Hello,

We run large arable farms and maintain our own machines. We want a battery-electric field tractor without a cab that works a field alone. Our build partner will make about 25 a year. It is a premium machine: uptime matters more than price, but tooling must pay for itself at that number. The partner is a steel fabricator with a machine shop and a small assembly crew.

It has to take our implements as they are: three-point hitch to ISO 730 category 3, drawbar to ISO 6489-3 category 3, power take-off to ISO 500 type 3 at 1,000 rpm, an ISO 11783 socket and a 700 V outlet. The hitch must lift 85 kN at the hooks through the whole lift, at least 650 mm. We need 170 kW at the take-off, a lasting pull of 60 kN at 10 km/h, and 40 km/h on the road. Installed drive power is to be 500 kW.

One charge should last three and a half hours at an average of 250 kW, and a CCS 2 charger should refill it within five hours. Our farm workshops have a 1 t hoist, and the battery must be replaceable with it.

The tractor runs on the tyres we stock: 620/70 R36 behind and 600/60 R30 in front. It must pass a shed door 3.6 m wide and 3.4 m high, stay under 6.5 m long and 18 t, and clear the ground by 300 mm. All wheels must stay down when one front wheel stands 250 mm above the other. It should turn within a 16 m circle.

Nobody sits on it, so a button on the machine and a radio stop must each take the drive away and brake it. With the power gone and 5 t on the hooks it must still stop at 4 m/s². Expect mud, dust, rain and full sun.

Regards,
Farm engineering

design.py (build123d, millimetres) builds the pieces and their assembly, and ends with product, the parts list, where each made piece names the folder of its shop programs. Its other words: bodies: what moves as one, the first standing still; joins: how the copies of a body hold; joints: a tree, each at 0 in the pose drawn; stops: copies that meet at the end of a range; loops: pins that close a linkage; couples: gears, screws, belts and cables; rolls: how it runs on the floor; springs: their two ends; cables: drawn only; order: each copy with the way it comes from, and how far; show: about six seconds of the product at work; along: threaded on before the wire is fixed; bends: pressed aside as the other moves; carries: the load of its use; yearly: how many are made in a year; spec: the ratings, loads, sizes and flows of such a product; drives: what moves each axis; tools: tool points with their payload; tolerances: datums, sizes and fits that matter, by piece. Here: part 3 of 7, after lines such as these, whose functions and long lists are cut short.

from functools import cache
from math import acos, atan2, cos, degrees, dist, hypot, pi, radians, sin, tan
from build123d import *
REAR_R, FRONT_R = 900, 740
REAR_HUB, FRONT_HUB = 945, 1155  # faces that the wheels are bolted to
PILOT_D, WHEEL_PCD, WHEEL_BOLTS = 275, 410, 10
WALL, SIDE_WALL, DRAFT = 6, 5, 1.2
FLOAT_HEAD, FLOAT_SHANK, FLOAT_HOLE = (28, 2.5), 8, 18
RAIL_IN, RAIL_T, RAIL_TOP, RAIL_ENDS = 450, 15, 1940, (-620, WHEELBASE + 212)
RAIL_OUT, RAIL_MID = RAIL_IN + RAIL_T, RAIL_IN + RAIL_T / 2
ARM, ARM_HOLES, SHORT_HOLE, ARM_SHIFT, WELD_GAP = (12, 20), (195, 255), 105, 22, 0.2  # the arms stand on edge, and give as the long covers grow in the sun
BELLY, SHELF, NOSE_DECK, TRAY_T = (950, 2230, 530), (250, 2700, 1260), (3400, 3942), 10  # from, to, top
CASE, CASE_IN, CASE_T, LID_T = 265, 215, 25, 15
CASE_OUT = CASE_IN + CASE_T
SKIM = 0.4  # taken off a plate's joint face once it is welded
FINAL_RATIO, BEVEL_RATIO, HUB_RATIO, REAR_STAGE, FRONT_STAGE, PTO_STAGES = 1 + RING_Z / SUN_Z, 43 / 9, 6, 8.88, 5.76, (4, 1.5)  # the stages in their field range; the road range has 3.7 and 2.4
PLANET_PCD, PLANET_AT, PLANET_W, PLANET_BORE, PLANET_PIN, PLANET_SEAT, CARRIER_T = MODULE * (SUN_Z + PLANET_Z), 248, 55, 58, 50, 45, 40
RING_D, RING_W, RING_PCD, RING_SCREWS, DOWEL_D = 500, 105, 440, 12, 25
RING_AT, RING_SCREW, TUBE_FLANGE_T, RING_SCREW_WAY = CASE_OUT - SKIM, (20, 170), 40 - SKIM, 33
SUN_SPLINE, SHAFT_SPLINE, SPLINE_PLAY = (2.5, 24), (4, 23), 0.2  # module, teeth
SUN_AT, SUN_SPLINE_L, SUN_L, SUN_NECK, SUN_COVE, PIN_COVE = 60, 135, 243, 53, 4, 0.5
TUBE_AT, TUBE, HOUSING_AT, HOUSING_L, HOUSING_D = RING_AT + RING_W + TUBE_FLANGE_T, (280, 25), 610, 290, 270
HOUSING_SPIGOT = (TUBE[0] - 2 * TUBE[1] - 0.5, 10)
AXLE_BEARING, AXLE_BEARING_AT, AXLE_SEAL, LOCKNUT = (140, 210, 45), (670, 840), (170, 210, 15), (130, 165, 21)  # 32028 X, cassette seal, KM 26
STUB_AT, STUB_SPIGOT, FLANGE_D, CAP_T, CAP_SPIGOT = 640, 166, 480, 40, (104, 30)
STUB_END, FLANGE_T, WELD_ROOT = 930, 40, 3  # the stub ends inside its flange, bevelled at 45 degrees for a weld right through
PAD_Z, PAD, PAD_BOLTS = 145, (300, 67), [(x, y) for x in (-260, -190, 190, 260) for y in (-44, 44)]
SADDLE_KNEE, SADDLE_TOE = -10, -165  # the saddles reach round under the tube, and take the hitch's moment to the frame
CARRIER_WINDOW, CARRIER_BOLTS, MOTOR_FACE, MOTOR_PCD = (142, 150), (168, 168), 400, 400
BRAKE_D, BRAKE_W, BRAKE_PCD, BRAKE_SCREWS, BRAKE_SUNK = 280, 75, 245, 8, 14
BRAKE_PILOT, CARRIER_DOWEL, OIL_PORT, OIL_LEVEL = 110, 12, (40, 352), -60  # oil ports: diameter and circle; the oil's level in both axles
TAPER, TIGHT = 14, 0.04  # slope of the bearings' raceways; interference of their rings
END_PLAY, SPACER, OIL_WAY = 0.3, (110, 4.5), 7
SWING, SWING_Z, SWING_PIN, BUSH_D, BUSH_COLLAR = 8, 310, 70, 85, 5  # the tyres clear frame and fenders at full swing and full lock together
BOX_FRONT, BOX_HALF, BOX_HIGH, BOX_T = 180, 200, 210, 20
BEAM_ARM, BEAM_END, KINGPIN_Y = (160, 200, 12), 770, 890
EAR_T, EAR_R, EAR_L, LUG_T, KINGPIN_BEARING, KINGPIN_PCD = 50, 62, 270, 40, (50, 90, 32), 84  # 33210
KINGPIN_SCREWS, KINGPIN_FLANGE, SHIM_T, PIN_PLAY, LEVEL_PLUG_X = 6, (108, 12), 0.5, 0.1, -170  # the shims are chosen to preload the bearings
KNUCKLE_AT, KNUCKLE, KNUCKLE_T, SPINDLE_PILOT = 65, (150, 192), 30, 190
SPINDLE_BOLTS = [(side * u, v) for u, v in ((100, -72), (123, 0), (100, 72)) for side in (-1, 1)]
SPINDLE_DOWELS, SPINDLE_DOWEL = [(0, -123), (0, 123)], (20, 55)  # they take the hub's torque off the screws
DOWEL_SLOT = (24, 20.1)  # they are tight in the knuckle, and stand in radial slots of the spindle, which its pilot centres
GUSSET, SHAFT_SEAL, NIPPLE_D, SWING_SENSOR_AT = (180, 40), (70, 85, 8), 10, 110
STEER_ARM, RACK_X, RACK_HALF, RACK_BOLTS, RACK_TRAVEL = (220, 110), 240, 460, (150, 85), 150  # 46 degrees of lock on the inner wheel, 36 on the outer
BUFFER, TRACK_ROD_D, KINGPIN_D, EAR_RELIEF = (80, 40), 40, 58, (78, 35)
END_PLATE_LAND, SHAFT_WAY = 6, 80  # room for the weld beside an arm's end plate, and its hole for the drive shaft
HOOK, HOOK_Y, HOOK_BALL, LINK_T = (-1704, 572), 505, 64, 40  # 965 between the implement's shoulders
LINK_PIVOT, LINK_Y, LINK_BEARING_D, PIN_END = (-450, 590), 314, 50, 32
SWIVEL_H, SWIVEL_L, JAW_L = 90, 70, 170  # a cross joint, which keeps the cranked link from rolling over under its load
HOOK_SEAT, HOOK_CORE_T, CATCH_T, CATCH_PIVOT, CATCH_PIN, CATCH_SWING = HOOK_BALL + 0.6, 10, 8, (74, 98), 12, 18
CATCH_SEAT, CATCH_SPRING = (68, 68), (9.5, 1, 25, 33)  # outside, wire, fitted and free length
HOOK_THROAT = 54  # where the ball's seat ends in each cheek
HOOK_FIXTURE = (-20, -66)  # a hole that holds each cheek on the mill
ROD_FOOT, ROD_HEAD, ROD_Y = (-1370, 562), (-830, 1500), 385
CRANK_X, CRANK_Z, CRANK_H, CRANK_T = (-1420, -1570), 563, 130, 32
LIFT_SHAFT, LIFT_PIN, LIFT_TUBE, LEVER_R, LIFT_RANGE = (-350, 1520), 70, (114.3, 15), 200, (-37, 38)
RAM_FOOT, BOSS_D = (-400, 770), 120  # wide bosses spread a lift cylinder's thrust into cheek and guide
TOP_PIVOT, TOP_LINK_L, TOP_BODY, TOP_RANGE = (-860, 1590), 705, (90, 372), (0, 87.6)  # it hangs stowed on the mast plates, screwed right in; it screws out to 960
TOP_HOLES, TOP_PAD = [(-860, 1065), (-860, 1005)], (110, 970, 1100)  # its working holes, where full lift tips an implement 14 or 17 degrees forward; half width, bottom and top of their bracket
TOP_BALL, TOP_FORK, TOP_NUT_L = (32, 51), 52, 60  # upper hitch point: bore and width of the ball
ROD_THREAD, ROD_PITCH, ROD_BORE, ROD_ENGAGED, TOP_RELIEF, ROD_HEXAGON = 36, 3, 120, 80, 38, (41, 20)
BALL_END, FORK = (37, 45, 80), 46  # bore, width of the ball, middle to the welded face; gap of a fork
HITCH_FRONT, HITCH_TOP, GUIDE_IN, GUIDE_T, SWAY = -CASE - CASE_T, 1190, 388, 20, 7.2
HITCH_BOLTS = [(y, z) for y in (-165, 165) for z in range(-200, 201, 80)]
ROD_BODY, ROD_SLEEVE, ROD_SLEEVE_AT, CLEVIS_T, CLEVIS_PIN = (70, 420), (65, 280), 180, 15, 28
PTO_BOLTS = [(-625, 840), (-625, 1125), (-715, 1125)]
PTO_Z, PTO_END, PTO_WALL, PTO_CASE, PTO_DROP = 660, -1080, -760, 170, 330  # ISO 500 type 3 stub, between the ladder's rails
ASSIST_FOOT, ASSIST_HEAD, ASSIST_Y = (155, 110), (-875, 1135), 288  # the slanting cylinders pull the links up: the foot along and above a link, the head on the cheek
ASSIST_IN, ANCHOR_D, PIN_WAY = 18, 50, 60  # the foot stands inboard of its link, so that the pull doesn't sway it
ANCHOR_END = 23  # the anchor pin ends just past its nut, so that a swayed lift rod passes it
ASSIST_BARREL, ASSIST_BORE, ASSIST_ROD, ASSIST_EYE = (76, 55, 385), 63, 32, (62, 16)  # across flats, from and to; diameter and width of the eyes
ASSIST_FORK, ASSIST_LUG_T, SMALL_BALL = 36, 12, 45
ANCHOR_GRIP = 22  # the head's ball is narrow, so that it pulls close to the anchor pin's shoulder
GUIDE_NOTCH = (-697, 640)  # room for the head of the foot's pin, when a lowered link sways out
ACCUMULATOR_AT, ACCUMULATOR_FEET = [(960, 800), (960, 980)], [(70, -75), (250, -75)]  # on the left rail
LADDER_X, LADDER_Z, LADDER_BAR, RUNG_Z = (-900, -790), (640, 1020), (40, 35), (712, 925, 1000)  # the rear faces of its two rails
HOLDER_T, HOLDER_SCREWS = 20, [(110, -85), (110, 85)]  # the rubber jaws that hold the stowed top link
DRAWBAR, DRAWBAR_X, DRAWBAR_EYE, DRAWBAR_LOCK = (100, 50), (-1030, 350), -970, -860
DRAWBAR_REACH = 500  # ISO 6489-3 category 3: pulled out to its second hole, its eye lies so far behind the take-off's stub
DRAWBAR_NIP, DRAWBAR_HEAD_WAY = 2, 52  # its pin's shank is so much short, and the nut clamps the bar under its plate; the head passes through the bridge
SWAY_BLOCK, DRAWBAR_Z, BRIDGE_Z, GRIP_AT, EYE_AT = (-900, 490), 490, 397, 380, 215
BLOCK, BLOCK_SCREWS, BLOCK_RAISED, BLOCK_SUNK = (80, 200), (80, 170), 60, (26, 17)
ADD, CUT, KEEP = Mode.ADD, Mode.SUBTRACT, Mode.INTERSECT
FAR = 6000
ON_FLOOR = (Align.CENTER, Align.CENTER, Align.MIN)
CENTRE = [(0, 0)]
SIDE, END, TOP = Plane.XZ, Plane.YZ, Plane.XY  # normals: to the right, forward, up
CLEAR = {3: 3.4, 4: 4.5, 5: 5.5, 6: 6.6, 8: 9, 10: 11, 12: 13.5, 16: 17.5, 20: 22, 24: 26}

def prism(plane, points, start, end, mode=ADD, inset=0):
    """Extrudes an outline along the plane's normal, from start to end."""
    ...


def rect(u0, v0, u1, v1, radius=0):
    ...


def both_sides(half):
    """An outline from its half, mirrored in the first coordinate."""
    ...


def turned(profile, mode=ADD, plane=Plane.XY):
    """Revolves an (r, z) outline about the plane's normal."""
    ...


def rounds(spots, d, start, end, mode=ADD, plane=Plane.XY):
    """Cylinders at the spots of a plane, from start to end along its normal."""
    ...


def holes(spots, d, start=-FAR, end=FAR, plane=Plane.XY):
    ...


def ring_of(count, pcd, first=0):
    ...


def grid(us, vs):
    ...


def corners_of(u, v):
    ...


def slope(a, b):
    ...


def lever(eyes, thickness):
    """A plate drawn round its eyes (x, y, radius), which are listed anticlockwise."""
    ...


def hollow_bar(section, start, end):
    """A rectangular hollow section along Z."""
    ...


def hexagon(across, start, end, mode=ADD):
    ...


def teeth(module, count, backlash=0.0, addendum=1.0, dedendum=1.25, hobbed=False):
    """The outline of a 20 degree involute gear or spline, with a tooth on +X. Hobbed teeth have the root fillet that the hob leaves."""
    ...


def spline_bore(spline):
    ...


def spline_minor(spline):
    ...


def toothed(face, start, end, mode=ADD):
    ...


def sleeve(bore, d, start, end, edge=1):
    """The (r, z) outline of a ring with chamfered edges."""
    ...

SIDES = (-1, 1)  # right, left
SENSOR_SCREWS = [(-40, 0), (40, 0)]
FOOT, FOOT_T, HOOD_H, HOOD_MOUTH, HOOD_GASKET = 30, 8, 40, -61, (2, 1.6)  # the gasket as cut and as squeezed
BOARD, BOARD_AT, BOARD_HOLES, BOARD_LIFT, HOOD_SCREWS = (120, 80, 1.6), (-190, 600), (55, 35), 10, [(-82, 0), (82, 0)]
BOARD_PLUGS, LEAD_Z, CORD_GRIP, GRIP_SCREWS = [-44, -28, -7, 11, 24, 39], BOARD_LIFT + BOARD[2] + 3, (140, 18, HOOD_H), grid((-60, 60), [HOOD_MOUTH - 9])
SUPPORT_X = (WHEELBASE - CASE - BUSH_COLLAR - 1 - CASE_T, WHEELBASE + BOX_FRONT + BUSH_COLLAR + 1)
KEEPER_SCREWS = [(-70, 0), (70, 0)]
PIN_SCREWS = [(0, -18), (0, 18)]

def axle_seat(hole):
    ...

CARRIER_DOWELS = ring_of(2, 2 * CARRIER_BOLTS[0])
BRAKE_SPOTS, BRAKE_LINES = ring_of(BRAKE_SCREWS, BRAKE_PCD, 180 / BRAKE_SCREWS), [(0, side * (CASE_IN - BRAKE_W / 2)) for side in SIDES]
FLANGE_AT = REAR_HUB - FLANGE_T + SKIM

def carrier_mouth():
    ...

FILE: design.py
def housing_profile():
    seat, outer = (AXLE_BEARING[1] - TIGHT) / 2, HOUSING_D / 2
    first, second = AXLE_BEARING_AT[0] + AXLE_BEARING[2] - HOUSING_AT, AXLE_BEARING_AT[1] - HOUSING_AT
    spigot, shoulder = HOUSING_SPIGOT[0] / 2, HOUSING_SPIGOT[1]
    return [*sleeve(2 * seat, 2 * spigot, 0, HOUSING_L)[:4], (spigot, shoulder), (outer, shoulder), *sleeve(2 * seat, 2 * outer, 0, HOUSING_L)[4:],
            (seat, second), (seat - 10, second), (seat - 10, first), (seat, first)]


def make_bearing_housing():
    with BuildPart() as part:
        turned(housing_profile())
    return part.part


def make_axle_saddle():
    with BuildPart() as part:
        prism(TOP, [(45, SADDLE_TOE), (PAD[0] - 15, SADDLE_KNEE, 20), (PAD[0] - 15, PAD_Z), (45, PAD_Z)], 0, CASE_T)
        holes(CENTRE, TUBE[0] + WELD_GAP)
        holes(ring_of(RING_SCREWS, RING_PCD), RING_SCREW_WAY)  # way for two screws of the ring gear, and for their bit on an extension
    return part.part


def make_axle_pad():
    return axle_seat(20)


def stub_profile():
    thread, seat, land, bore = LOCKNUT[0] / 2, (AXLE_BEARING[0] + TIGHT) / 2, AXLE_SEAL[0] / 2, spline_minor(SHAFT_SPLINE) / 2
    nut, shoulder, flange, end = (at - STUB_AT for at in (AXLE_BEARING_AT[0] + 2, AXLE_BEARING_AT[1] + AXLE_BEARING[2], FLANGE_AT, STUB_END))
    socket, floor, root = CAP_SPIGOT[0] / 2, REAR_HUB - STUB_AT - CAP_SPIGOT[1] - 2, flange + WELD_ROOT
    return [(53, 0), (thread - 1.5, 0), (thread, 1.5), (thread, nut - 5), (thread - 2, nut - 5), (thread - 2, nut), (seat - 1, nut), (seat, nut + 1), (seat, shoulder),
            (land - 1, shoulder), (land, shoulder + 1), (land, flange), (STUB_SPIGOT / 2, flange), (STUB_SPIGOT / 2, root), (STUB_SPIGOT / 2 - end + root, end),
            (socket + 1, end), (socket, end - 1), (socket, floor), (bore, floor), (bore, 150), (52, 150), (52, 1)]


def make_hub_stub():
    with BuildPart() as part:
        turned(stub_profile())
        toothed(spline_bore(SHAFT_SPLINE), 0, STUB_END - STUB_AT, CUT)
    return part.part


def make_wheel_flange():
    with BuildPart() as part:
        rounds(CENTRE, FLANGE_D, 0, FLANGE_T - SKIM)
        holes(CENTRE, STUB_SPIGOT + WELD_GAP)
        holes(ring_of(WHEEL_BOLTS, WHEEL_PCD, 90), 24)
    return part.part


def cap_profile():
    spigot, pilot, deep = (CAP_SPIGOT[0] + 0.09) / 2, PILOT_D / 2, CAP_SPIGOT[1]  # 0.09 tight in the stub
    return [(0, -deep), (spigot - 1, -deep), (spigot, 1 - deep), (spigot, 0), (pilot, 0), (pilot, CAP_T - 3), (pilot - 3, CAP_T), (0, CAP_T)]


def make_hub_cap():
    """Closes the hub, and is the pilot of the wheel."""
    with BuildPart() as part:
        turned(cap_profile())
    return part.part


# Front axle: a welded beam that swings on a pin, with knuckles on taper roller bearings


def beam_cheek():
    prism(TOP, both_sides([(BOX_HALF, -BOX_HIGH), (BOX_HALF, BOX_HIGH), (70, SWING_Z + BUSH_D, 60)]), 0, CASE_T)
    holes([(0, SWING_Z)], BUSH_D)
    holes([(0, CASE_T / 2)], NIPPLE_D, -FAR, -SWING_Z, SIDE)


def make_beam_rear_cheek():
    with BuildPart() as part:
        beam_cheek()
        carrier_mouth()
    return part.part


def make_beam_front_cheek():
    with BuildPart() as part:
        beam_cheek()
        holes(corners_of(*RACK_BOLTS), 16)
    return part.part


def make_beam_side():
    with BuildPart() as part:
        prism(TOP, rect(CASE_T - CASE, -BOX_HIGH, BOX_FRONT - CASE_T, BOX_HIGH), 0, BOX_T)
        holes(CENTRE, SHAFT_SEAL[1])
        holes([(LEVEL_PLUG_X, OIL_LEVEL)], 20)
    return part.part


def make_beam_deck():
    with BuildPart() as part:
        prism(TOP, rect(CASE_T - CASE, BOX_T - BOX_HALF, BOX_FRONT - CASE_T, BOX_HALF - BOX_T), 0, LID_T)
        holes(CENTRE, 20)  # filler above, drain below
    return part.part


def make_beam_arm():
    with BuildPart() as part:
        hollow_bar(BEAM_ARM, 0, BEAM_END - BOX_HALF)
        holes([(0, SWING_SENSOR_AT + u) for u, _ in SENSOR_SCREWS], 6, -FAR, 0, SIDE)  # for the swing sensor on the right; on the left they lie below, and drain the arm
    return part.part


def make_beam_gusset():
    high = BOX_HIGH - BEAM_ARM[1] / 2
    with BuildPart() as part:
        prism(TOP, [(0, 0), (GUSSET[0], 0), (GUSSET[0], 12), (20, high), (0, high)], 0, BOX_T)
    return part.part


def make_beam_end_plate():
    """Closes an arm between its ears, and keeps its section square under the wheel's load and torque."""
    half, high = BEAM_ARM[0] / 2 - END_PLATE_LAND, BEAM_ARM[1] / 2
    with BuildPart() as part:
        prism(TOP, rect(-half, -high, half, high), 0, BOX_T)
        holes(CENTRE, SHAFT_WAY)
    return part.part


def make_kingpin_ear():
    with BuildPart() as part:
        prism(TOP, rect(-EAR_L, -EAR_R, 0, EAR_R), 0, EAR_T)
        rounds(CENTRE, 2 * EAR_R, 0, EAR_T)
        holes(CENTRE, KINGPIN_BEARING[1] - TIGHT, EAR_T - KINGPIN_BEARING[2])
        holes(CENTRE, EAR_RELIEF[0], EAR_T - EAR_RELIEF[1])
    return part.part


FIXTURE_HOLES, FIXTURE_D = corners_of(110, 120), 7
KINGPIN_SPOTS = ring_of(KINGPIN_SCREWS, KINGPIN_PCD, 180 / KINGPIN_SCREWS)


def make_knuckle_plate():
    with BuildPart() as part:
        prism(TOP, rect(-KNUCKLE[0], -KNUCKLE[1], *KNUCKLE, 50), 0, KNUCKLE_T)
        holes(CENTRE, SPINDLE_PILOT)
        holes(FIXTURE_HOLES, FIXTURE_D)
        holes(SPINDLE_BOLTS, CLEAR[16])
        holes(SPINDLE_DOWELS, SPINDLE_DOWEL[0])
    return part.part


def make_knuckle_lug():
    """X points outward, to the knuckle plate."""
    with BuildPart() as part:
        prism(TOP, [(KNUCKLE_AT, -95), (KNUCKLE_AT, 95), (-60, 50, 40), (-60, -50, 40)], 0, LUG_T)
        holes(CENTRE, KINGPIN_D)
        holes(KINGPIN_SPOTS, 12)
    return part.part


def kingpin_profile():
    """The journal slides in its cone (g6), so that the shims set the preload."""
    journal, shoulder = (KINGPIN_BEARING[0] - TIGHT / 2) / 2, KNUCKLE[1] + SHIM_T - BEAM_ARM[1] / 2 - EAR_T
    shank, end = (KINGPIN_D - 0.05) / 2, shoulder + KINGPIN_BEARING[2]
    flange, back = KINGPIN_FLANGE[0] / 2, -KINGPIN_FLANGE[1]
    return [(0, back), (flange - 1, back), (flange, back + 1), (flange, 0), (shank, 0), (shank, shoulder - 1), (shank - 1, shoulder), (journal, shoulder), (journal, end - 1), (journal - 1, end), (0, end)]


def make_kingpin():
    with BuildPart() as part:
        turned(kingpin_profile())
        holes(KINGPIN_SPOTS, CLEAR[12])
    return part.part


def make_kingpin_shim():
    with BuildPart() as part:
        rounds(CENTRE, KINGPIN_FLANGE[0], 0, SHIM_T)
        holes(CENTRE, KINGPIN_D + 2)
        holes(KINGPIN_SPOTS, CLEAR[12])
    return part.part


def make_steering_arm():
    """About its eye: X forward, Y outward. Its root is welded to the edge and the inner face of the knuckle plate."""
    edge, face = KNUCKLE[0] - STEER_ARM[0], KNUCKLE_AT - STEER_ARM[1]
    with BuildPart() as part:
        prism(TOP, [(42, -50, 38), (42, 42, 38), (-30, 42, 38), (edge + 10, face + KNUCKLE_T), (edge, face + KNUCKLE_T), (edge, face), (edge - 50, face), (edge - 50, face - 35, 10), (edge + 80, face - 35, 40)], 0, CASE_T)
        holes(CENTRE, BALL_END[0])
    return part.part


TRACK_ENDS = [(RACK_X, RACK_HALF), (STEER_ARM[0], KINGPIN_Y + STEER_ARM[1])]


def make_track_rod():
    with BuildPart() as part:
        rounds(CENTRE, TRACK_ROD_D, 0, dist(*TRACK_ENDS) - 2 * BALL_END[2])
    return part.part


def long_pin(length):
    with BuildPart() as part:
        rounds(CENTRE, SWING_PIN, 0, length)
        holes(PIN_SCREWS, 12, length - 35)
    return part.part


def make_swing_pin():
    return long_pin(SUPPORT_X[1] + CASE_T - SUPPORT_X[0])


def make_pin_keeper():
    with BuildPart() as part:
        prism(TOP, rect(-95, -45, 95, 45, 30), 0, TRAY_T)
        holes(KEEPER_SCREWS + PIN_SCREWS, CLEAR[12])
    return part.part

def bush_profile():
    bore, seat = SWING_PIN / 2 + 0.1, BUSH_D / 2 + 0.045  # 0.09 tight in its seat, which leaves 0.1 of play on the pin
    return [(bore + 1, -BUSH_COLLAR), (54, -BUSH_COLLAR), (54, 0), (seat, 0), (seat, 39), (seat - 1, 40), (bore + 1, 40), (bore, 39), (bore, 1 - BUSH_COLLAR)]


def make_pivot_bush():
    with BuildPart() as part:
        turned(bush_profile())
        holes([(0, CASE_T / 2)], 6, plane=SIDE)  # grease ways
    return part.part


# Hitch

LINK_ROOT, JAW_Z = LINK_PIVOT[0] - SWIVEL_L, SWIVEL_H / 2 + 0.5
LINK_SPLAY = slope((0, LINK_Y), (LINK_ROOT - ROD_FOOT[0], ROD_Y))
LINK_EYE = ((LINK_ROOT - ROD_FOOT[0]) / cos(radians(LINK_SPLAY)), ROD_FOOT[1] - LINK_PIVOT[1])
LINK_L = (LINK_ROOT - CRANK_X[0]) / cos(radians(LINK_SPLAY))
CRANK = [(-CRANK_X[0], LINK_Y + LINK_L * sin(radians(LINK_SPLAY))), (-CRANK_X[1], HOOK_Y)]  # behind the axle, and outward

ARM_R, ROD_L = dist(LIFT_SHAFT, ROD_HEAD), dist(ROD_FOOT, ROD_HEAD)
ASSIST_SPOT = (Pos(LINK_ROOT, LINK_Y, LINK_PIVOT[1]) * Rot(0, 0, 180 - LINK_SPLAY) * Pos(ASSIST_FOOT[0], ASSIST_IN, ASSIST_FOOT[1])).position
ASSIST_L = dist(tuple(ASSIST_SPOT), (ASSIST_HEAD[0], ASSIST_Y, ASSIST_HEAD[1]))
RAM_HEAD = tuple(a + (b - a) * LEVER_R / ARM_R for a, b in zip(LIFT_SHAFT, ROD_HEAD))
BOSS_L = LINK_Y - FORK / 2 - CASE_OUT
TUBE_HALF = RAIL_IN - BUSH_COLLAR - 1
BUSH_SEATS = [(-TUBE_HALF, 45 - TUBE_HALF), (TUBE_HALF - 45, TUBE_HALF)]
BLOCK_SPOTS = [(SWAY_BLOCK[0] + BLOCK[0] / 2, SWAY_BLOCK[1] + v) for v in BLOCK_SCREWS]
TOP_BOLTS = grid((28 - TOP_PAD[0], TOP_PAD[0] - 28), (TOP_PAD[1] + 25 - PTO_Z, TOP_PAD[2] - 25 - PTO_Z))
PINS = {  # diameter and grip; each has 0.2 of play, and ends in a thread for a self-locking nut
    "fork": (BALL_END[0], FORK + 2 * CASE_T, 24),
    "pivot": (BALL_END[0], GUIDE_IN + GUIDE_T - CASE_IN, 24),
    "lever": (BALL_END[0], ROD_Y - LINK_Y + FORK + 2 * CASE_T, 24),
    "sway": (BALL_END[0], 2 * (JAW_Z + CASE_T), 24),
    "clevis": (CLEVIS_PIN, ROD_SLEEVE[0] + 2 * CLEVIS_T, 20),
    "top": (TOP_BALL[0], TOP_FORK + 2 * CASE_T, 24),
    "assist": (CLEVIS_PIN, ASSIST_FORK + 2 * ASSIST_LUG_T, 20),
    "anchor": (CLEVIS_PIN, ANCHOR_GRIP, 20),
    "drawbar": (BALL_END[0], LINK_T + DRAWBAR[1] - DRAWBAR_NIP, 24),
}


def make_hitch_back_plate():
    with BuildPart() as part:
        prism(TOP, both_sides([(90, BRIDGE_Z - 35 - REAR_R, 20), (170, 490 - REAR_R, 20), (GUIDE_IN + 40, 490 - REAR_R, 20), (GUIDE_IN + 40, -20, 40), (CASE_OUT + 20, HITCH_TOP - REAR_R, 20)]), 0, CASE_T)
        holes(HITCH_BOLTS, CLEAR[24])
        prism(TOP, rect(-DRAWBAR[0] / 2 - 2, BRIDGE_Z - REAR_R, DRAWBAR[0] / 2 + 2, DRAWBAR_Z - LINK_T - REAR_R), 0, CASE_T, CUT)  # guides the drawbar
        prism(TOP, rect(-70, -CASE - 65, 70, 5 - CASE, 30), 0, CASE_T, CUT)  # way for the pump's hoses
    return part.part


def make_hitch_cheek():
    """The ladder stands on its rear step; the horn above it carries a slanting cylinder's head."""
    (rear, front), (foot, top), (x, z), eye = LADDER_X, LADDER_Z, ASSIST_HEAD, ASSIST_EYE[0] / 2
    back, step = front + LADDER_BAR[0], SWAY_BLOCK[1] + BLOCK[1]
    edge = [(HITCH_FRONT, 510), (HITCH_FRONT, HITCH_TOP), (-780, HITCH_TOP), (x - eye, z + eye - 6, eye - 6), (x - eye, z - eye + 6, eye - 6), (back, top + 20, 20), (back, foot), (front - 1, foot), (front - 1, step, 10),
            (rear, step), (rear, DRAWBAR_Z), (-825, DRAWBAR_Z), (-825, BRIDGE_Z), (-750, BRIDGE_Z), (-700, 510, 30)]
    with BuildPart() as part:
        prism(TOP, edge, 0, CASE_T)
        holes([LINK_PIVOT, RAM_FOOT], BALL_END[0])
        holes([(round(ASSIST_SPOT.X), ASSIST_SPOT.Z)], PIN_WAY)  # way in for the pin of that cylinder's foot
        holes(PTO_BOLTS, CLEAR[20])
        holes(BLOCK_SPOTS, 16)
    return part.part


def ladder_bar(length):
    with BuildPart() as part:
        Box(*LADDER_BAR, length, align=ON_FLOOR)
    return part.part


def make_ladder_rail():
    return ladder_bar(LADDER_Z[1] - SWAY_BLOCK[1] - BLOCK[1])


def make_ladder_post():
    return ladder_bar(LADDER_Z[1] - LADDER_Z[0])


def make_ladder_rung():
    return ladder_bar(LADDER_X[1] - LADDER_X[0] - LADDER_BAR[0])


def make_assist_lug():
    """Two of them stand on a link's upper jaw, about the pin of the cylinder's foot."""
    low, eye = JAW_Z + CASE_T - ASSIST_FOOT[1], ASSIST_EYE[0] / 2
    with BuildPart() as part:
        prism(TOP, [(-70, low), (20, low), (eye, -10, 20), (eye, eye, eye - 2), (10 - eye, eye, eye - 2)], 0, ASSIST_LUG_T)
        holes(CENTRE, CLEVIS_PIN)
    return part.part


def make_top_link_holder():
    """About the stowed link. Its jaws are 1 narrower than the hexagon, and close behind it; a pull by hand frees it."""
    flat = TOP_BODY[0] / 2
    corner = flat / cos(pi / 6)
    half = [(0, corner), (flat - 0.5, corner / 2), (flat - 0.5, -corner / 2), (flat - 6, -corner / 2 - 4), (flat + 6, -60, 3), (flat + 20, -60, 5), (flat + 26, 40, 20), (110, 80, 10), (110, 140, 10), (60, 140), (60, 85, 4)]
    with BuildPart() as part:
        prism(TOP, [(x, y, *r) for y, x, *r in both_sides(half)], 0, HOLDER_T)
        holes(HOLDER_SCREWS, CLEAR[FLOAT_SHANK])
    return part.part


def sway_reach(turn, y):
    """How far behind its sway pin a link's face comes to y, when the link has swung outward by turn."""
    angle = radians(LINK_SPLAY + turn)
    return (y - LINK_Y - LINK_T / 2 / cos(angle)) / tan(angle)


def make_link_guide():
    """Outer cheek of the link's fork; its rear edge stops an empty link's outward sway. With an implement on, the other link meets its sway block first."""
    rear = LINK_ROOT - sway_reach(SWAY, GUIDE_IN)
    with BuildPart() as part:
        prism(TOP, [(HITCH_FRONT, 510), (HITCH_FRONT, 850), (-470, 850, 40), (-620, 640, 40), (rear, 640, 20), (rear, 510, 30)], 0, GUIDE_T)
        holes([GUIDE_NOTCH], PIN_WAY)
        holes([LINK_PIVOT, RAM_FOOT], BALL_END[0])
    return part.part


def make_sway_block():
    """Lying flat, as here, it lets a plough sway. Screwed on edge by its other two holes it stands higher, and holds the link rigid at work and lifted."""
    with BuildPart() as part:
        prism(TOP, rect(-BLOCK[0] / 2, 0, BLOCK[0] / 2, BLOCK[1]), 0, LINK_T)
        holes(grid([0], BLOCK_SCREWS), CLEAR[16])
        holes([(v - BLOCK_RAISED, LINK_T / 2) for v in BLOCK_SCREWS], CLEAR[16], plane=END)
        holes(grid([0], BLOCK_SCREWS), BLOCK_SUNK[0], LINK_T - BLOCK_SUNK[1])
        holes([(v - BLOCK_RAISED, LINK_T / 2) for v in BLOCK_SCREWS], BLOCK_SUNK[0], LINK_T - BLOCK_SUNK[1] - BLOCK[0] / 2, FAR, END)
    return part.part


def boss_profile():
    return sleeve(BALL_END[0], BOSS_D, 0, BOSS_L)


def make_pivot_boss():
    with BuildPart() as part:
        turned(boss_profile())
    return part.part


def make_hitch_top_plate():
    with BuildPart() as part:
        prism(TOP, rect(-780, -CASE_OUT, -520, CASE_OUT), 0, LINK_T)
        holes([(TOP_PIVOT[0] + u, v) for u, v in HOLDER_SCREWS], 6, LINK_T - 20)
    return part.part


def make_mast_plate():
    foot = HITCH_TOP + LINK_T - TOP_PIVOT[1]
    with BuildPart() as part:
        prism(TOP, [(90, foot), (330, foot), (150, 50, 60), (-48, 50, 45), (-48, -48, 45), (90, -70, 30)], 0, CASE_T)
        holes(CENTRE, TOP_BALL[0])
    return part.part


def make_top_link_plate():
    """About the take-off's axis; it is bolted to the back of that gearbox."""
    half, low, high = TOP_PAD
    with BuildPart() as part:
        prism(TOP, rect(-half, low - PTO_Z, half, high - PTO_Z, 15), -CASE_T, 0)
        holes(TOP_BOLTS, CLEAR[20])
    return part.part


def make_top_link_ear():
    (_, low, high), root, tip = TOP_PAD, PTO_WALL - CASE_T, TOP_HOLES[0][0] - 45
    with BuildPart() as part:
        prism(TOP, [(root, low), (root, high), (tip, high, 35), (tip, low, 35)], 0, CASE_T)
        holes(TOP_HOLES, TOP_BALL[0])
    return part.part


def make_drawbar_bridge():
    """The unpinned drawbar slides on it."""
    with BuildPart() as part:
        prism(TOP, rect(-935, -CASE_OUT, -750, CASE_OUT, 10), 0, GUIDE_T)
        holes([(DRAWBAR_LOCK, 0)], DRAWBAR_HEAD_WAY)
    return part.part


def make_drawbar_plate():
    """The drawbar lies between it and the bridge."""
    with BuildPart() as part:
        prism(TOP, [(-825, -CASE_OUT), (-825, CASE_OUT), (-910, CASE_OUT), (DRAWBAR_X[0], 60, 40), (DRAWBAR_X[0], -60, 40), (-910, -CASE_OUT)], 0, LINK_T)
        holes([(DRAWBAR_EYE, 0)], 40)
        holes([(DRAWBAR_LOCK, 0)], BALL_END[0])
    return part.part


def make_drawbar():
    """Pushed in, as here, it clears a mounted implement. It is pinned by its front hole for those that are towed and driven."""
    travel = DRAWBAR_EYE - PTO_END + DRAWBAR_REACH
    with BuildPart() as part:
        prism(END, rect(-DRAWBAR[0] / 2, 0, DRAWBAR[0] / 2, DRAWBAR[1]), *DRAWBAR_X)
        holes([(DRAWBAR_EYE, 0)], 40)
        holes(grid((DRAWBAR_LOCK, DRAWBAR_LOCK + travel), [0]), BALL_END[0])
    return part.part


def make_link_swivel():
    half = LINK_Y - CASE_OUT - 1
    with BuildPart() as part:
        prism(TOP, rect(-SWIVEL_L - SWIVEL_H / 2, -SWIVEL_H / 2, SWIVEL_H / 2, SWIVEL_H / 2), -half, half)
        holes(CENTRE, BALL_END[0])
        holes([(-SWIVEL_L, 0)], BALL_END[0], plane=SIDE)
    return part.part


def make_link_jaw():
    with BuildPart() as part:
        lever([(0, 0, 45), (JAW_L - 10, ASSIST_IN / 2 + 1, 40)], CASE_T)
        holes(CENTRE, BALL_END[0])
    return part.part


def make_lower_link():
    """X runs back from the sway pin."""
    middle = CRANK_Z - LINK_PIVOT[1]
    with BuildPart() as part:
        prism(TOP, [(60, -JAW_Z), (JAW_L + 35, -JAW_Z), (JAW_L + 80, -74, 60), (780, middle - 72), (LINK_L, middle - CRANK_H / 2),
                    (LINK_L, middle + CRANK_H / 2), (780, middle + 80), (JAW_L + 80, 71, 60), (JAW_L + 35, JAW_Z), (60, JAW_Z)], -LINK_T / 2, LINK_T / 2)
        holes([LINK_EYE], LINK_BEARING_D - TIGHT)
    return part.part


CRANK_ENDS = [Plane(Rot(0, LINK_SPLAY - slope(*CRANK), 0)), Plane(Pos(0, 0, dist(*CRANK)) * Rot(0, -slope(*CRANK), 0))]


def make_link_crank():
    with BuildPart() as part:
        prism(TOP, rect(-CRANK_T / 2, -CRANK_H / 2, CRANK_T / 2, CRANK_H / 2), -100, 400)
        split(bisect_by=CRANK_ENDS[0], keep=Keep.TOP)
        split(bisect_by=CRANK_ENDS[1], keep=Keep.BOTTOM)
    return part.part


CATCH_BACK, CATCH_REST = [(26, 22), (62, 44)], 104  # the faces on which the catch stops, open and shut


def hook_plate(horn, start, end):
    """A layer of the hook, from start to end beside the middle of the implement's ball."""
    neck, middle = CRANK_X[1] - HOOK[0], CRANK_Z - HOOK[1]
    prism(TOP, [(neck, middle - CRANK_H / 2), (neck, middle + CRANK_H / 2), (107, 56, 8), (102, CATCH_REST), *horn, (HOOK_SEAT / 2, 0),
                (-HOOK_SEAT / 2, 0), (-44, 55, 10), (-80, 48, 12), (-80, -26, 30), (-35, -100, 25), (95, -90, 60)], start, end)


def spring_notch(x, mouth):
    z, half = CATCH_SEAT[1], CATCH_SPRING[0] / 2
    return [(x + mouth, z + half + 4), (x, z + half + 0.5), (x, z - half - 0.5), (x + mouth, z - half - 4)]


def make_link_hook():
    """The hook's middle layer, with the room for the catch and its spring."""
    opened = [tuple((Vector(*spot) - Vector(*CATCH_PIVOT)).rotate(Axis.Z, CATCH_SWING) + Vector(*CATCH_PIVOT))[:2] for spot in CATCH_BACK[::-1]]
    rib = CATCH_SEAT[0] + CATCH_SPRING[2]
    with BuildPart() as part:
        hook_plate([(rib, CATCH_REST), (rib, 80), *spring_notch(rib, -4), *opened, (35, 10)], -HOOK_CORE_T / 2, HOOK_CORE_T / 2)
        holes(CENTRE, HOOK_SEAT)
    return part.part


def hook_cheek_blank(side):
    with BuildPart() as part:
        hook_plate([(88, 123, 10), (49, 127, 12), (45, 90), (HOOK_BALL / 2 + 8, 36)], *sorted((side * HOOK_CORE_T / 2, side * LINK_T / 2)))
        holes(CENTRE, HOOK_THROAT)
        holes([CATCH_PIVOT], CATCH_PIN)
        holes([HOOK_FIXTURE], FIXTURE_D)
    return part.part


def hook_cheek(side):
    """The hollow spheres of both cheeks hold the ball sideways."""
    with BuildPart() as part:
        add(hook_cheek_blank(side))
        Sphere(HOOK_SEAT / 2, rotation=(0, 0, 90), mode=CUT)
    return part.part


def make_hook_cheek():
    return hook_cheek(-1)


def make_hook_counter_cheek():
    return hook_cheek(1)


def make_hook_catch():
    """A ball that comes in swings it aside by its nose."""
    with BuildPart() as part:
        prism(TOP, [(13, 31.5), *CATCH_BACK, *spring_notch(CATCH_SEAT[0], 5)[::-1], (88, 88, 6), (88, CATCH_REST), (114, CATCH_REST, 3), (104, 122, 8), (49, 127, 12), (45, 90), (18, 70, 4), (27, 52, 8)],
              -CATCH_T / 2, CATCH_T / 2)
        holes([CATCH_PIVOT], CATCH_PIN + 0.1)
    return part.part


def make_catch_spring():
    outside, wire, fitted, _ = CATCH_SPRING
    with BuildPart() as part:
        rounds(CENTRE, outside, 0, fitted)
        holes(CENTRE, outside - 2 * wire)
    return part.part


def make_lift_tube():
    with BuildPart() as part:
        rounds(CENTRE, LIFT_TUBE[0], -TUBE_HALF, TUBE_HALF)
        holes(CENTRE, LIFT_TUBE[0] - 2 * LIFT_TUBE[1])
        for seat in BUSH_SEATS:
            holes(CENTRE, BUSH_D, *seat)
        holes(CENTRE, NIPPLE_D, 0, FAR, SIDE)  # the tube is the grease chamber of both bushes
    return part.part


def make_lift_arm():
    with BuildPart() as part:
        lever([(0, 0, 100), (ARM_R, 0, 45)], CASE_T)
        holes(CENTRE, LIFT_TUBE[0] + WELD_GAP)
        holes([(LEVER_R, 0), (ARM_R, 0)], BALL_END[0])
    return part.part


def make_ram_lever():
    with BuildPart() as part:
        lever([(0, 0, 100), (LEVER_R, 0, 48)], CASE_T)
        holes(CENTRE, LIFT_TUBE[0] + WELD_GAP)
        holes([(LEVER_R, 0)], BALL_END[0])
    return part.part


def make_lift_pin():
    return long_pin(2 * (RAIL_OUT + CASE_T))


def threaded_hexagon(size, length):
    with BuildPart() as part:
        hexagon(size, 0, length)
        holes(CENTRE, ROD_THREAD, length - ROD_BORE)
    return part.part


def make_rod_body():
    """Its thread is left-handed, the sleeve's right-handed: a turn of the screw between them sets the rod by 6, with the implement on."""
    return threaded_hexagon(*ROD_BODY)


def make_rod_sleeve():
    return threaded_hexagon(*ROD_SLEEVE)


def make_top_link_body():
    """With the left-handed nut that is welded to its end, it is a turnbuckle."""
    with BuildPart() as part:
        hexagon(TOP_BODY[0], TOP_NUT_L, TOP_BODY[1])
        holes(CENTRE, ROD_THREAD)
        holes(CENTRE, TOP_RELIEF, 0, TOP_BODY[1] - TOP_NUT_L)  # room for the stowed screws
    return part.part


def make_top_link_nut():
    with BuildPart() as part:
        hexagon(TOP_BODY[0], 0, TOP_NUT_L)
        holes(CENTRE, ROD_THREAD)
    return part.part


def make_clevis_cheek():
    with BuildPart() as part:
        lever([(0, 0, 36), (ROD_SLEEVE_AT + 35, 0, 26)], CLEVIS_T)
        holes(CENTRE, CLEVIS_PIN)
    return part.part


def make_rod_grip():
    with BuildPart() as part:
        prism(TOP, both_sides([(72, 0), (72, 34, 12)]), -6, 6)
        prism(TOP, rect(-55, -10, 55, 18, 6), -6, 6, CUT)
    return part.part


def make_rod_eye():
    with BuildPart() as part:
        prism(TOP, both_sides([(19, 0), (19, 38, 17)]), -3, 3)
        holes([(0, 20)], 20)
    return part.part


def pin_profile(kind, past=PIN_END):
    d, grip, thread = PINS[kind]
    shank, root, shoulder, end = d / 2 - 0.1, thread / 2, grip, grip + past
    return [(0, -10), (shank + 5, -10), (shank + 6, -9), (shank + 6, 0), (shank, 0), (shank, shoulder - 1), (shank - 1, shoulder), (root - 2, shoulder),
            (root - 2, shoulder + 5), (root, shoulder + 5), (root, end - 2), (root - 2, end), (0, end)]


def hitch_pin(kind):
    with BuildPart() as part:
        turned(pin_profile(kind))
    return part.part


def make_fork_pin():
    return hitch_pin("fork")


def make_pivot_pin():
    return hitch_pin("pivot")


def make_lever_pin():
    return hitch_pin("lever")


def make_sway_pin():
    return hitch_pin("sway")


def make_clevis_pin():
    return hitch_pin("clevis")


def make_top_pin():
    return hitch_pin("top")


def make_assist_pin():
    return hitch_pin("assist")


def anchor_profile():
    """In place of a head it has a boss, which is welded to the hitch cheek."""
    root, boss = CASE_OUT + ANCHOR_GRIP / 2 - ASSIST_Y, ANCHOR_D / 2
    return [(0, root), (boss - 1, root), (boss, root + 1), (boss, 0), *pin_profile("anchor", ANCHOR_END)[4:]]


def make_anchor_pin():
    with BuildPart() as part:
        turned(anchor_profile())
    return part.part


def make_drawbar_pin():
    return hitch_pin("drawbar")


# Stop board and its hood


def make_stop_board():
    with BuildPart() as part:
        prism(TOP, rect(-BOARD[0] / 2, -BOARD[1] / 2, BOARD[0] / 2, BOARD[1] / 2), 0, BOARD[2])
        holes(corners_of(*BOARD_HOLES), 3.2)
    return part.part


HOOD_WALL = [(-BOARD[0] / 2 - 9, HOOD_MOUTH), (BOARD[0] / 2 + 9, HOOD_MOUTH), (BOARD[0] / 2 + 9, BOARD[1] / 2 + 9, 8), (-BOARD[0] / 2 - 9, BOARD[1] / 2 + 9, 8)]


def hood_rim(start, end):
    prism(TOP, HOOD_WALL, start, end)
    prism(TOP, rect(HOOD_SCREWS[0][0] - 10, -10, HOOD_SCREWS[1][0] + 10, 10, 6), start, end)
    prism(TOP, HOOD_WALL, 0, HOOD_H - 3, CUT, 5)
    holes(HOOD_SCREWS, CLEAR[6])


def make_board_hood():
    """It stands on a gasket, and the cord grip seals its mouth."""
    with BuildPart() as part:
        hood_rim(HOOD_GASKET[1], HOOD_H)
        prism(TOP, rect(-54, -FAR, 54, 0), 0, 30, CUT)  # the leads come in from below
    return part.part


def make_hood_gasket():
    length, width, _ = CORD_GRIP
    with BuildPart() as part:
        hood_rim(0, HOOD_GASKET[0])
        prism(TOP, rect(-length / 2, HOOD_MOUTH - width, length / 2, HOOD_MOUTH), 0, HOOD_GASKET[0])
        holes(GRIP_SCREWS, CLEAR[6])
    return part.part


# Bought units

PINION = END  # a differential's own axes: Z along the axle, X toward the motor
CROWN_R, TRUNNION, SADDLE, INPUT_SPLINE = 145, 110, (102, 135), (2, 22)
MOTOR_D, MOTOR_FLANGE, STAGE_L, STACKS = 330, 20, 140, {"rear": 380, "front": 240, "pto": 275}
IDLER_AT, PTO_MOTOR_BOLTS, PUMP_BOLTS = 199, corners_of(140, 140), ring_of(2, 146)  # the pump has an SAE B flange
TERMINAL_TOP, PUMP_L, STUD_L, SWING_SENSOR_H, EARTH_H = 195, 165, WALL + 16, 32, 22
RAM_L, RAM_BORE, RAM_ROD, RACK_BORE, RACK_ROD, RACK_D = dist(RAM_FOOT, RAM_HEAD), 120, 45, 90, 63, 110
MOTOR_PILOT, PUMP_PILOT, PUMP_SPLINE = 180, 101.6, (1.5875, 13)
SHIFTER, FRONT_BRAKE_PORT, FRONT_DISCS = (120, 150, 90), (-90, 135, 36), (200, 14, 40)  # socket and oil port on a motor's gearbox; diameter and ends of the front brake's discs


def make_differential_carrier():
    with BuildPart() as part:
        prism(PINION, rect(-190, -190, 190, 190, 22), CASE, CASE + CASE_T)
        turned([(0, 160), (70, 160), (110, CASE), (110, CASE + CASE_T), (90, MOTOR_FACE - CASE_T), (0, MOTOR_FACE - CASE_T)], plane=PINION)
        prism(PINION, [(*spot, 24) for spot in ring_of(4, MOTOR_PCD + 70)], MOTOR_FACE - CASE_T, MOTOR_FACE)
        for start, end in (SADDLE, (-SADDLE[1], -SADDLE[0])):
            prism(TOP, [(-80, -80, 60), (CASE, -110), (CASE, 110), (-80, 80, 60)], start, end)
        holes(CENTRE, TRUNNION + 0.2)
        holes(CENTRE, 60.2, 0, FAR, PINION)
        holes(CENTRE, 90, MOTOR_FACE - 15, FAR, PINION)
        holes(CENTRE, MOTOR_PILOT, MOTOR_FACE - 6, FAR, PINION)
        holes(corners_of(*CARRIER_BOLTS), CLEAR[16], CASE, CASE + CASE_T, PINION)
        holes(ring_of(4, MOTOR_PCD), 16, MOTOR_FACE - CASE_T, FAR, PINION)
        rounds([spot[::-1] for spot in CARRIER_DOWELS], CARRIER_DOWEL - 0.04, CASE - 15, CASE, plane=PINION)
    return part.part


def make_bevel_pinion():
    with BuildPart() as part:
        turned([(0, 100), (100 / BEVEL_RATIO, 100), (CROWN_R / BEVEL_RATIO, CROWN_R), (30, 150), (40, 150), (40, 160), (30, 160), (30, MOTOR_FACE - 15),
                (42, MOTOR_FACE - 15), (42, MOTOR_FACE - 1), (30, MOTOR_FACE), (0, MOTOR_FACE)], plane=PINION)
        extrude(PINION.offset(MOTOR_FACE) * teeth(*INPUT_SPLINE), 50, dir=(1, 0, 0))
    return part.part


def make_crown_wheel():
    """With the differential's cage, cross pin and pinions."""
    with BuildPart() as part:
        turned([(42.2, -SADDLE[1]), (TRUNNION / 2, -SADDLE[1]), (TRUNNION / 2, -101), (95, -101, 20), (95, 101 / BEVEL_RATIO), (CROWN_R, CROWN_R / BEVEL_RATIO + 1.2), (CROWN_R, 70), (95, 70), (95, 101, 20),
                (TRUNNION / 2, 101), (TRUNNION / 2, SADDLE[1]), (42.2, SADDLE[1]), (42.2, 62), (76, 62), (76, -62), (42.2, -62)])
        turned([(0, -80), (14, -80), (14, -68), (42, -66), (24, -38), (14, -38), (14, 38), (24, 38), (42, 66), (14, 68), (14, 80), (0, 80)], plane=PINION)
        rounds(CENTRE, 44, END_PLAY - 25, 25 - END_PLAY)  # thrust block between the side gears
    return part.part


def make_side_gear():
    with BuildPart() as part:
        turned([(0, 25), (38, 25), (66, 43), (66, 61.5), (42, 61.5), (42, SADDLE[1]), (0, SADDLE[1])])
        toothed(spline_bore(SUN_SPLINE), SUN_AT - 0.5, SADDLE[1], CUT)
    return part.part


def stator(start, length):
    """Water jacket and wound stack, with the terminal box."""
    end = start + length
    turned([(25.2, start), (MOTOR_D / 2, start), (MOTOR_D / 2, end, 25), (0, end), (0, end - 10), (25.2, end - 10), (25.2, end - 35), (150, end - 35), (150, end - 70),
            (96, end - 70), (96, start + 60), (150, start + 60), (150, start + 25), (25.2, start + 25)])
    prism(TOP, rect(-80, 152, 80, TERMINAL_TOP, 10), end - 150, end - 30)


def rotor(start, length, tip):
    end = start + length
    turned([(0, tip), (25, tip), (25, start + 26), (35, start + 26), (35, start + 60), (95, start + 60), (95, end - 70), (25, end - 70), (25, end - 11), (0, end - 11)])


def traction_stator(which):
    """Its housing holds the range gearbox, and carries the actuator that shifts it. The field range is drawn engaged, and the shift sleeve left out."""
    with BuildPart() as part:
        prism(TOP, [(*spot, 24) for spot in ring_of(4, MOTOR_PCD + 70)], 0, MOTOR_FLANGE)
        rounds(CENTRE, 280, 0, STAGE_L)
        prism(TOP, rect(70, 70, SHIFTER[0] + 30, SHIFTER[1], 10), SHIFTER[2] - 35, SHIFTER[2] + 35)
        turned(sleeve(120, MOTOR_PILOT - 0.1, -5, 5))
        holes(CENTRE, 230, 45, STAGE_L)
        holes(CENTRE, 80.2)
        holes(ring_of(4, MOTOR_PCD), CLEAR[16])
        stator(STAGE_L, STACKS[which])
    return part.part


def traction_rotor(which):
    """Its shaft ends in the sun of the first stage."""
    with BuildPart() as part:
        rotor(STAGE_L, STACKS[which], 76)
    return part.part


def make_rear_stator():
    return traction_stator("rear")


def make_rear_rotor():
    return traction_rotor("rear")


def make_front_stator():
    """The front axle's brake lies behind its flange, on the gearbox's output, so that it holds in either range."""
    u, v, z = FRONT_BRAKE_PORT
    with BuildPart() as part:
        add(traction_stator("front"))
        rounds([(u, z)], 28, -v, -90, plane=SIDE)
        holes(CENTRE, FRONT_DISCS[0] + 4, *FRONT_DISCS[1:])
    return part.part


def make_front_rotor():
    return traction_rotor("front")


def make_stage_carrier():
    with BuildPart() as part:
        turned([(0, 1), (40, 1), (40, 46), (110, 46), (110, 75), (0, 75)])
        rounds(ring_of(3, 140), 88, 75, STAGE_L - 1)
        toothed(spline_bore(INPUT_SPLINE), 0, 52, CUT)
    return part.part


def make_front_stage_carrier():
    d, start, end = FRONT_DISCS
    with BuildPart() as part:
        add(make_stage_carrier())
        for at in range(start, end, 10):
            turned(rect(30, at + END_PLAY, d / 2, at + 6 - END_PLAY))
    return part.part


def make_brake_housing():
    pilot = (BRAKE_PILOT - 0.08) / 2
    with BuildPart() as part:
        turned([(45.2, 0), (BRAKE_D / 2, 0), (BRAKE_D / 2, BRAKE_W), (pilot, BRAKE_W), (pilot, BRAKE_W + 7), (pilot - 1, BRAKE_W + 8), (45.2, BRAKE_W + 8),
                (45.2, 58), (106, 58), (106, 12), (45.2, 12)])
        holes(BRAKE_SPOTS, CLEAR[12])
        holes(BRAKE_SPOTS, 20, 0, BRAKE_SUNK)
    return part.part


def make_brake_discs():
    with BuildPart() as part:
        rounds(CENTRE, 90, 1, 58 - END_PLAY)
        for start in range(12, 57, 10):
            rounds(CENTRE, 208, start + END_PLAY, start + 6 - END_PLAY)
        toothed(spline_bore(SUN_SPLINE), 0, BRAKE_W, CUT)
    return part.part


def ring_part(bore, d, width):
    with BuildPart() as part:
        turned(sleeve(bore, d, 0, width))
    return part.part


def raceway(bore, d, z):
    """Radius of a taper roller bearing's outer raceway, z from the cup's back face."""
    return d / 2 - 0.18 * (d - bore) + z * tan(radians(TAPER))


def bearing_cup(bore, d, width):
    front = 0.76 * width
    with BuildPart() as part:
        turned([(raceway(bore, d, 0), 0), (d / 2 - 1.5, 0), (d / 2, 1.5), (d / 2, front), (raceway(bore, d, front), front)])
    return part.part


def bearing_cone(bore, d, width):
    """The inner ring, with its rollers and their cage drawn as one ring."""
    rib, start, end = bore / 2 + 0.2 * (d - bore), 0.1 * width, 0.74 * width
    with BuildPart() as part:
        turned([(bore / 2, 2), (bore / 2 + 1, 1), (rib - 2, 1), (rib - 2, start), *((raceway(bore, d, z) - 0.05, z) for z in (start, end)),
                (rib, end + start), (rib, width), (bore / 2 + 1.5, width), (bore / 2, width - 1.5)])
    return part.part


def make_axle_cup():
    return bearing_cup(*AXLE_BEARING)


def make_axle_cone():
    return bearing_cone(*AXLE_BEARING)


def make_axle_seal():
    return ring_part(*AXLE_SEAL)


def make_shaft_seal():
    return ring_part(*SHAFT_SEAL)


def make_kingpin_cup():
    return bearing_cup(*KINGPIN_BEARING)


def make_kingpin_cone():
    return bearing_cone(*KINGPIN_BEARING)


def make_needle_bearing():
    return ring_part(PLANET_PIN, PLANET_BORE - 0.05, PLANET_W)  # with the bearing's running clearance


def make_axle_locknut():
    with BuildPart() as part:
        add(ring_part(*LOCKNUT))
        with PolarLocations(LOCKNUT[1] / 2, 4):
            Box(10, 12, 2 * LOCKNUT[2], mode=CUT)
    return part.part


def make_hub_spindle():
    face, pilot = KNUCKLE_AT + KNUCKLE_T, SPINDLE_PILOT / 2 - 0.1
    with BuildPart() as part:
        turned([(30.2, face - 20), (pilot - 1, face - 20), (pilot, face - 19), (pilot, face), (145, face), (145, face + 32), (85, face + 32), (85, 190), (125, 190), (125, 235), (30.2, 235)])
        holes(SPINDLE_BOLTS, 16, face, face + 32)
        with BuildSketch(TOP.offset(face)), Locations(*SPINDLE_DOWELS):
            SlotOverall(*DOWEL_SLOT, rotation=90)
        extrude(amount=32, mode=CUT)
    return part.part


def make_spindle_dowel():
    with BuildPart() as part:
        rounds(CENTRE, SPINDLE_DOWEL[0] + TIGHT, 0, SPINDLE_DOWEL[1])
        chamfer(part.edges().filter_by(GeomType.CIRCLE), 1)
    return part.part


def make_front_hub():
    face = FRONT_HUB - KINGPIN_Y
    with BuildPart() as part:
        turned([(85.2, 131), (150, 131), (165, 160), (165, face - CASE_T), (FLANGE_D / 2, face - CASE_T), (FLANGE_D / 2, face), (PILOT_D / 2, face), (PILOT_D / 2, face + 42, 18),
                (0, face + 48), (0, face + 25), (30.5, face + 25), (30.5, 236), (126, 236), (126, 189), (85.2, 189)])
        holes(ring_of(WHEEL_BOLTS, WHEEL_PCD, 90), 24)
    return part.part


def make_hub_sun_shaft():
    """With the bell of the constant-velocity joint, which lies on the kingpin's axis."""
    with BuildPart() as part:
        Sphere(62)
        split(bisect_by=TOP.offset(-12), keep=Keep.TOP)
        rounds(CENTRE, 60, 0, FRONT_HUB - KINGPIN_Y + 24)
        Sphere(48.3, mode=CUT)
    return part.part


def make_drive_shaft():
    end = SUN_AT - KINGPIN_Y
    with BuildPart() as part:
        Sphere(48)
        rounds(CENTRE, 42, end, 0)
        rounds(CENTRE, SHAFT_SEAL[0], BOX_HALF - BOX_T - 15 - KINGPIN_Y, BOX_HALF + 15 - KINGPIN_Y)
        toothed(teeth(*SUN_SPLINE), end, end + 85)
    return part.part

def make_steering_barrel():
    """Z is along the rod, X forward."""
    with BuildPart() as part:
        rounds(CENTRE, RACK_D, -215, 215)
        for end in SIDES:
            prism(END, rect(-RACK_BOLTS[1] - 22, end * RACK_BOLTS[0] - 30, RACK_BOLTS[1] + 22, end * RACK_BOLTS[0] + 30, 10), BOX_FRONT - RACK_X, BOX_FRONT - RACK_X + CASE_T)
        holes(CENTRE, RACK_BORE, -RACK_TRAVEL - 20.5, RACK_TRAVEL + 20.5)
        holes(CENTRE, RACK_ROD + 0.2)
        holes(corners_of(*RACK_BOLTS[::-1]), CLEAR[16], plane=END)
    return part.part


def make_steering_rod():
    with BuildPart() as part:
        rounds(CENTRE, RACK_ROD, 70 - RACK_HALF, RACK_HALF - 70)
        rounds(CENTRE, RACK_BORE - 0.2, -20, 20)
        for end in SIDES:
            prism(SIDE, rect(-38, end * (RACK_HALF - 76), 38, end * (RACK_HALF + 38), 12), -FORK / 2 - CASE_T, FORK / 2 + CASE_T)
            prism(SIDE, rect(-40, end * (RACK_HALF - 52), 40, end * FAR), -FORK / 2, FORK / 2, CUT)
            holes([(0, end * RACK_HALF)], BALL_END[0], plane=SIDE)
    return part.part


def make_ball_end():
    with BuildPart() as part:
        rounds(CENTRE, 96, -17, 17)
        prism(TOP, rect(0, -30, BALL_END[2], 30), -17, 17)
        Sphere(HOOK_BALL / 2 + 0.15, mode=CUT)
    return part.part


def ball(bore, width):
    with BuildPart() as part:
        Sphere(HOOK_BALL / 2)
        Box(FAR, FAR, width, mode=KEEP)
        holes(CENTRE, bore)
    return part.part


def make_end_ball():
    return ball(*BALL_END[:2])


def make_top_ball():
    return ball(*TOP_BALL)


def make_link_bearing():
    with BuildPart() as part:
        rounds(CENTRE, LINK_BEARING_D, -11, 11)
        Sphere(22.6, mode=CUT)
    return part.part


def small_ball(fork):
    with BuildPart() as part:
        Sphere(SMALL_BALL / 2)
        rounds(CENTRE, 33, 0.5 - fork / 2, fork / 2 - 0.5)
        rounds(CENTRE, 2 * SMALL_BALL, 0.5 - fork / 2, fork / 2 - 0.5, KEEP)
        holes(CENTRE, CLEVIS_PIN)
    return part.part


def make_link_ball():
    return small_ball(ROD_SLEEVE[0])


def make_assist_ball():
    return small_ball(ASSIST_FORK)


def make_anchor_ball():
    return small_ball(ANCHOR_GRIP)


def assist_eye(at, root):
    d, wide = ASSIST_EYE
    rounds([(at, 0)], d, -wide / 2, wide / 2)
    prism(TOP, rect(at, -24, root, 24), -wide / 2, wide / 2)
    with Locations((at, 0)):
        Sphere(SMALL_BALL / 2 + 0.15, mode=CUT)


def make_assist_barrel():
    """X runs from the foot's ball to the head's."""
    flats, start, end = ASSIST_BARREL
    with BuildPart() as part:
        prism(END, ring_of(6, flats / cos(pi / 6)), start, end)
        assist_eye(0, start)
        holes(CENTRE, ASSIST_BORE, start + 20, end - 50, END)
        holes(CENTRE, ASSIST_ROD + 0.2, start + 20, FAR, END)
        prism(TOP, rect(end - 85, -60, end - 45, -34), -18, 18)  # port
    return part.part


def make_assist_piston():
    head, nut = sum(ASSIST_BARREL[1:]) / 2 - 40, ASSIST_L - 50
    with BuildPart() as part:
        turned([(0, head), (ASSIST_BORE / 2 - 0.1, head), (ASSIST_BORE / 2 - 0.1, head + 45), (ASSIST_ROD / 2, head + 45), (ASSIST_ROD / 2, nut), (25, nut), (25, nut + 14), (0, nut + 14)], plane=END)
        assist_eye(ASSIST_L, nut + 14)
    return part.part


def make_lift_barrel():
    """X runs from the foot's pin to the head's."""
    with BuildPart() as part:
        lever([(0, 0, 42), (70, 0, 36)], BALL_END[1])
        rounds([(0, BALL_END[1] / 2)], RAM_BORE + 20, 75, 470, plane=END)
        prism(TOP, rect(100, 45, 180, 112, 5), 0, BALL_END[1])  # load-holding valve
        holes([(0, BALL_END[1] / 2)], RAM_BORE, 96, 406, END)
        holes([(0, BALL_END[1] / 2)], RAM_ROD + 0.2, 96, FAR, END)
        holes(CENTRE, BALL_END[0])
    return part.part


def make_lift_piston():
    with BuildPart() as part:
        rounds([(RAM_L, 0)], 84, 0, BALL_END[1])
        rounds([(0, BALL_END[1] / 2)], RAM_ROD - 0.1, 250, RAM_L - 25, plane=END)
        rounds([(0, BALL_END[1] / 2)], RAM_BORE - 0.2, 225, 285, plane=END)
        holes([(RAM_L, 0)], BALL_END[0])
    return part.part


def make_accumulator():
    with BuildPart() as part:
        turned([(0, 0), (48, 0, 8), (48, 295, 12), (30, 295), (30, 370, 14), (0, 370)], plane=END)
        for u, v in ACCUMULATOR_FEET:
            prism(TOP, rect(u - 16, v - 16, u + 16, -20, 8), -50, 50)
        holes(ACCUMULATOR_FEET, CLEAR[12])
    return part.part
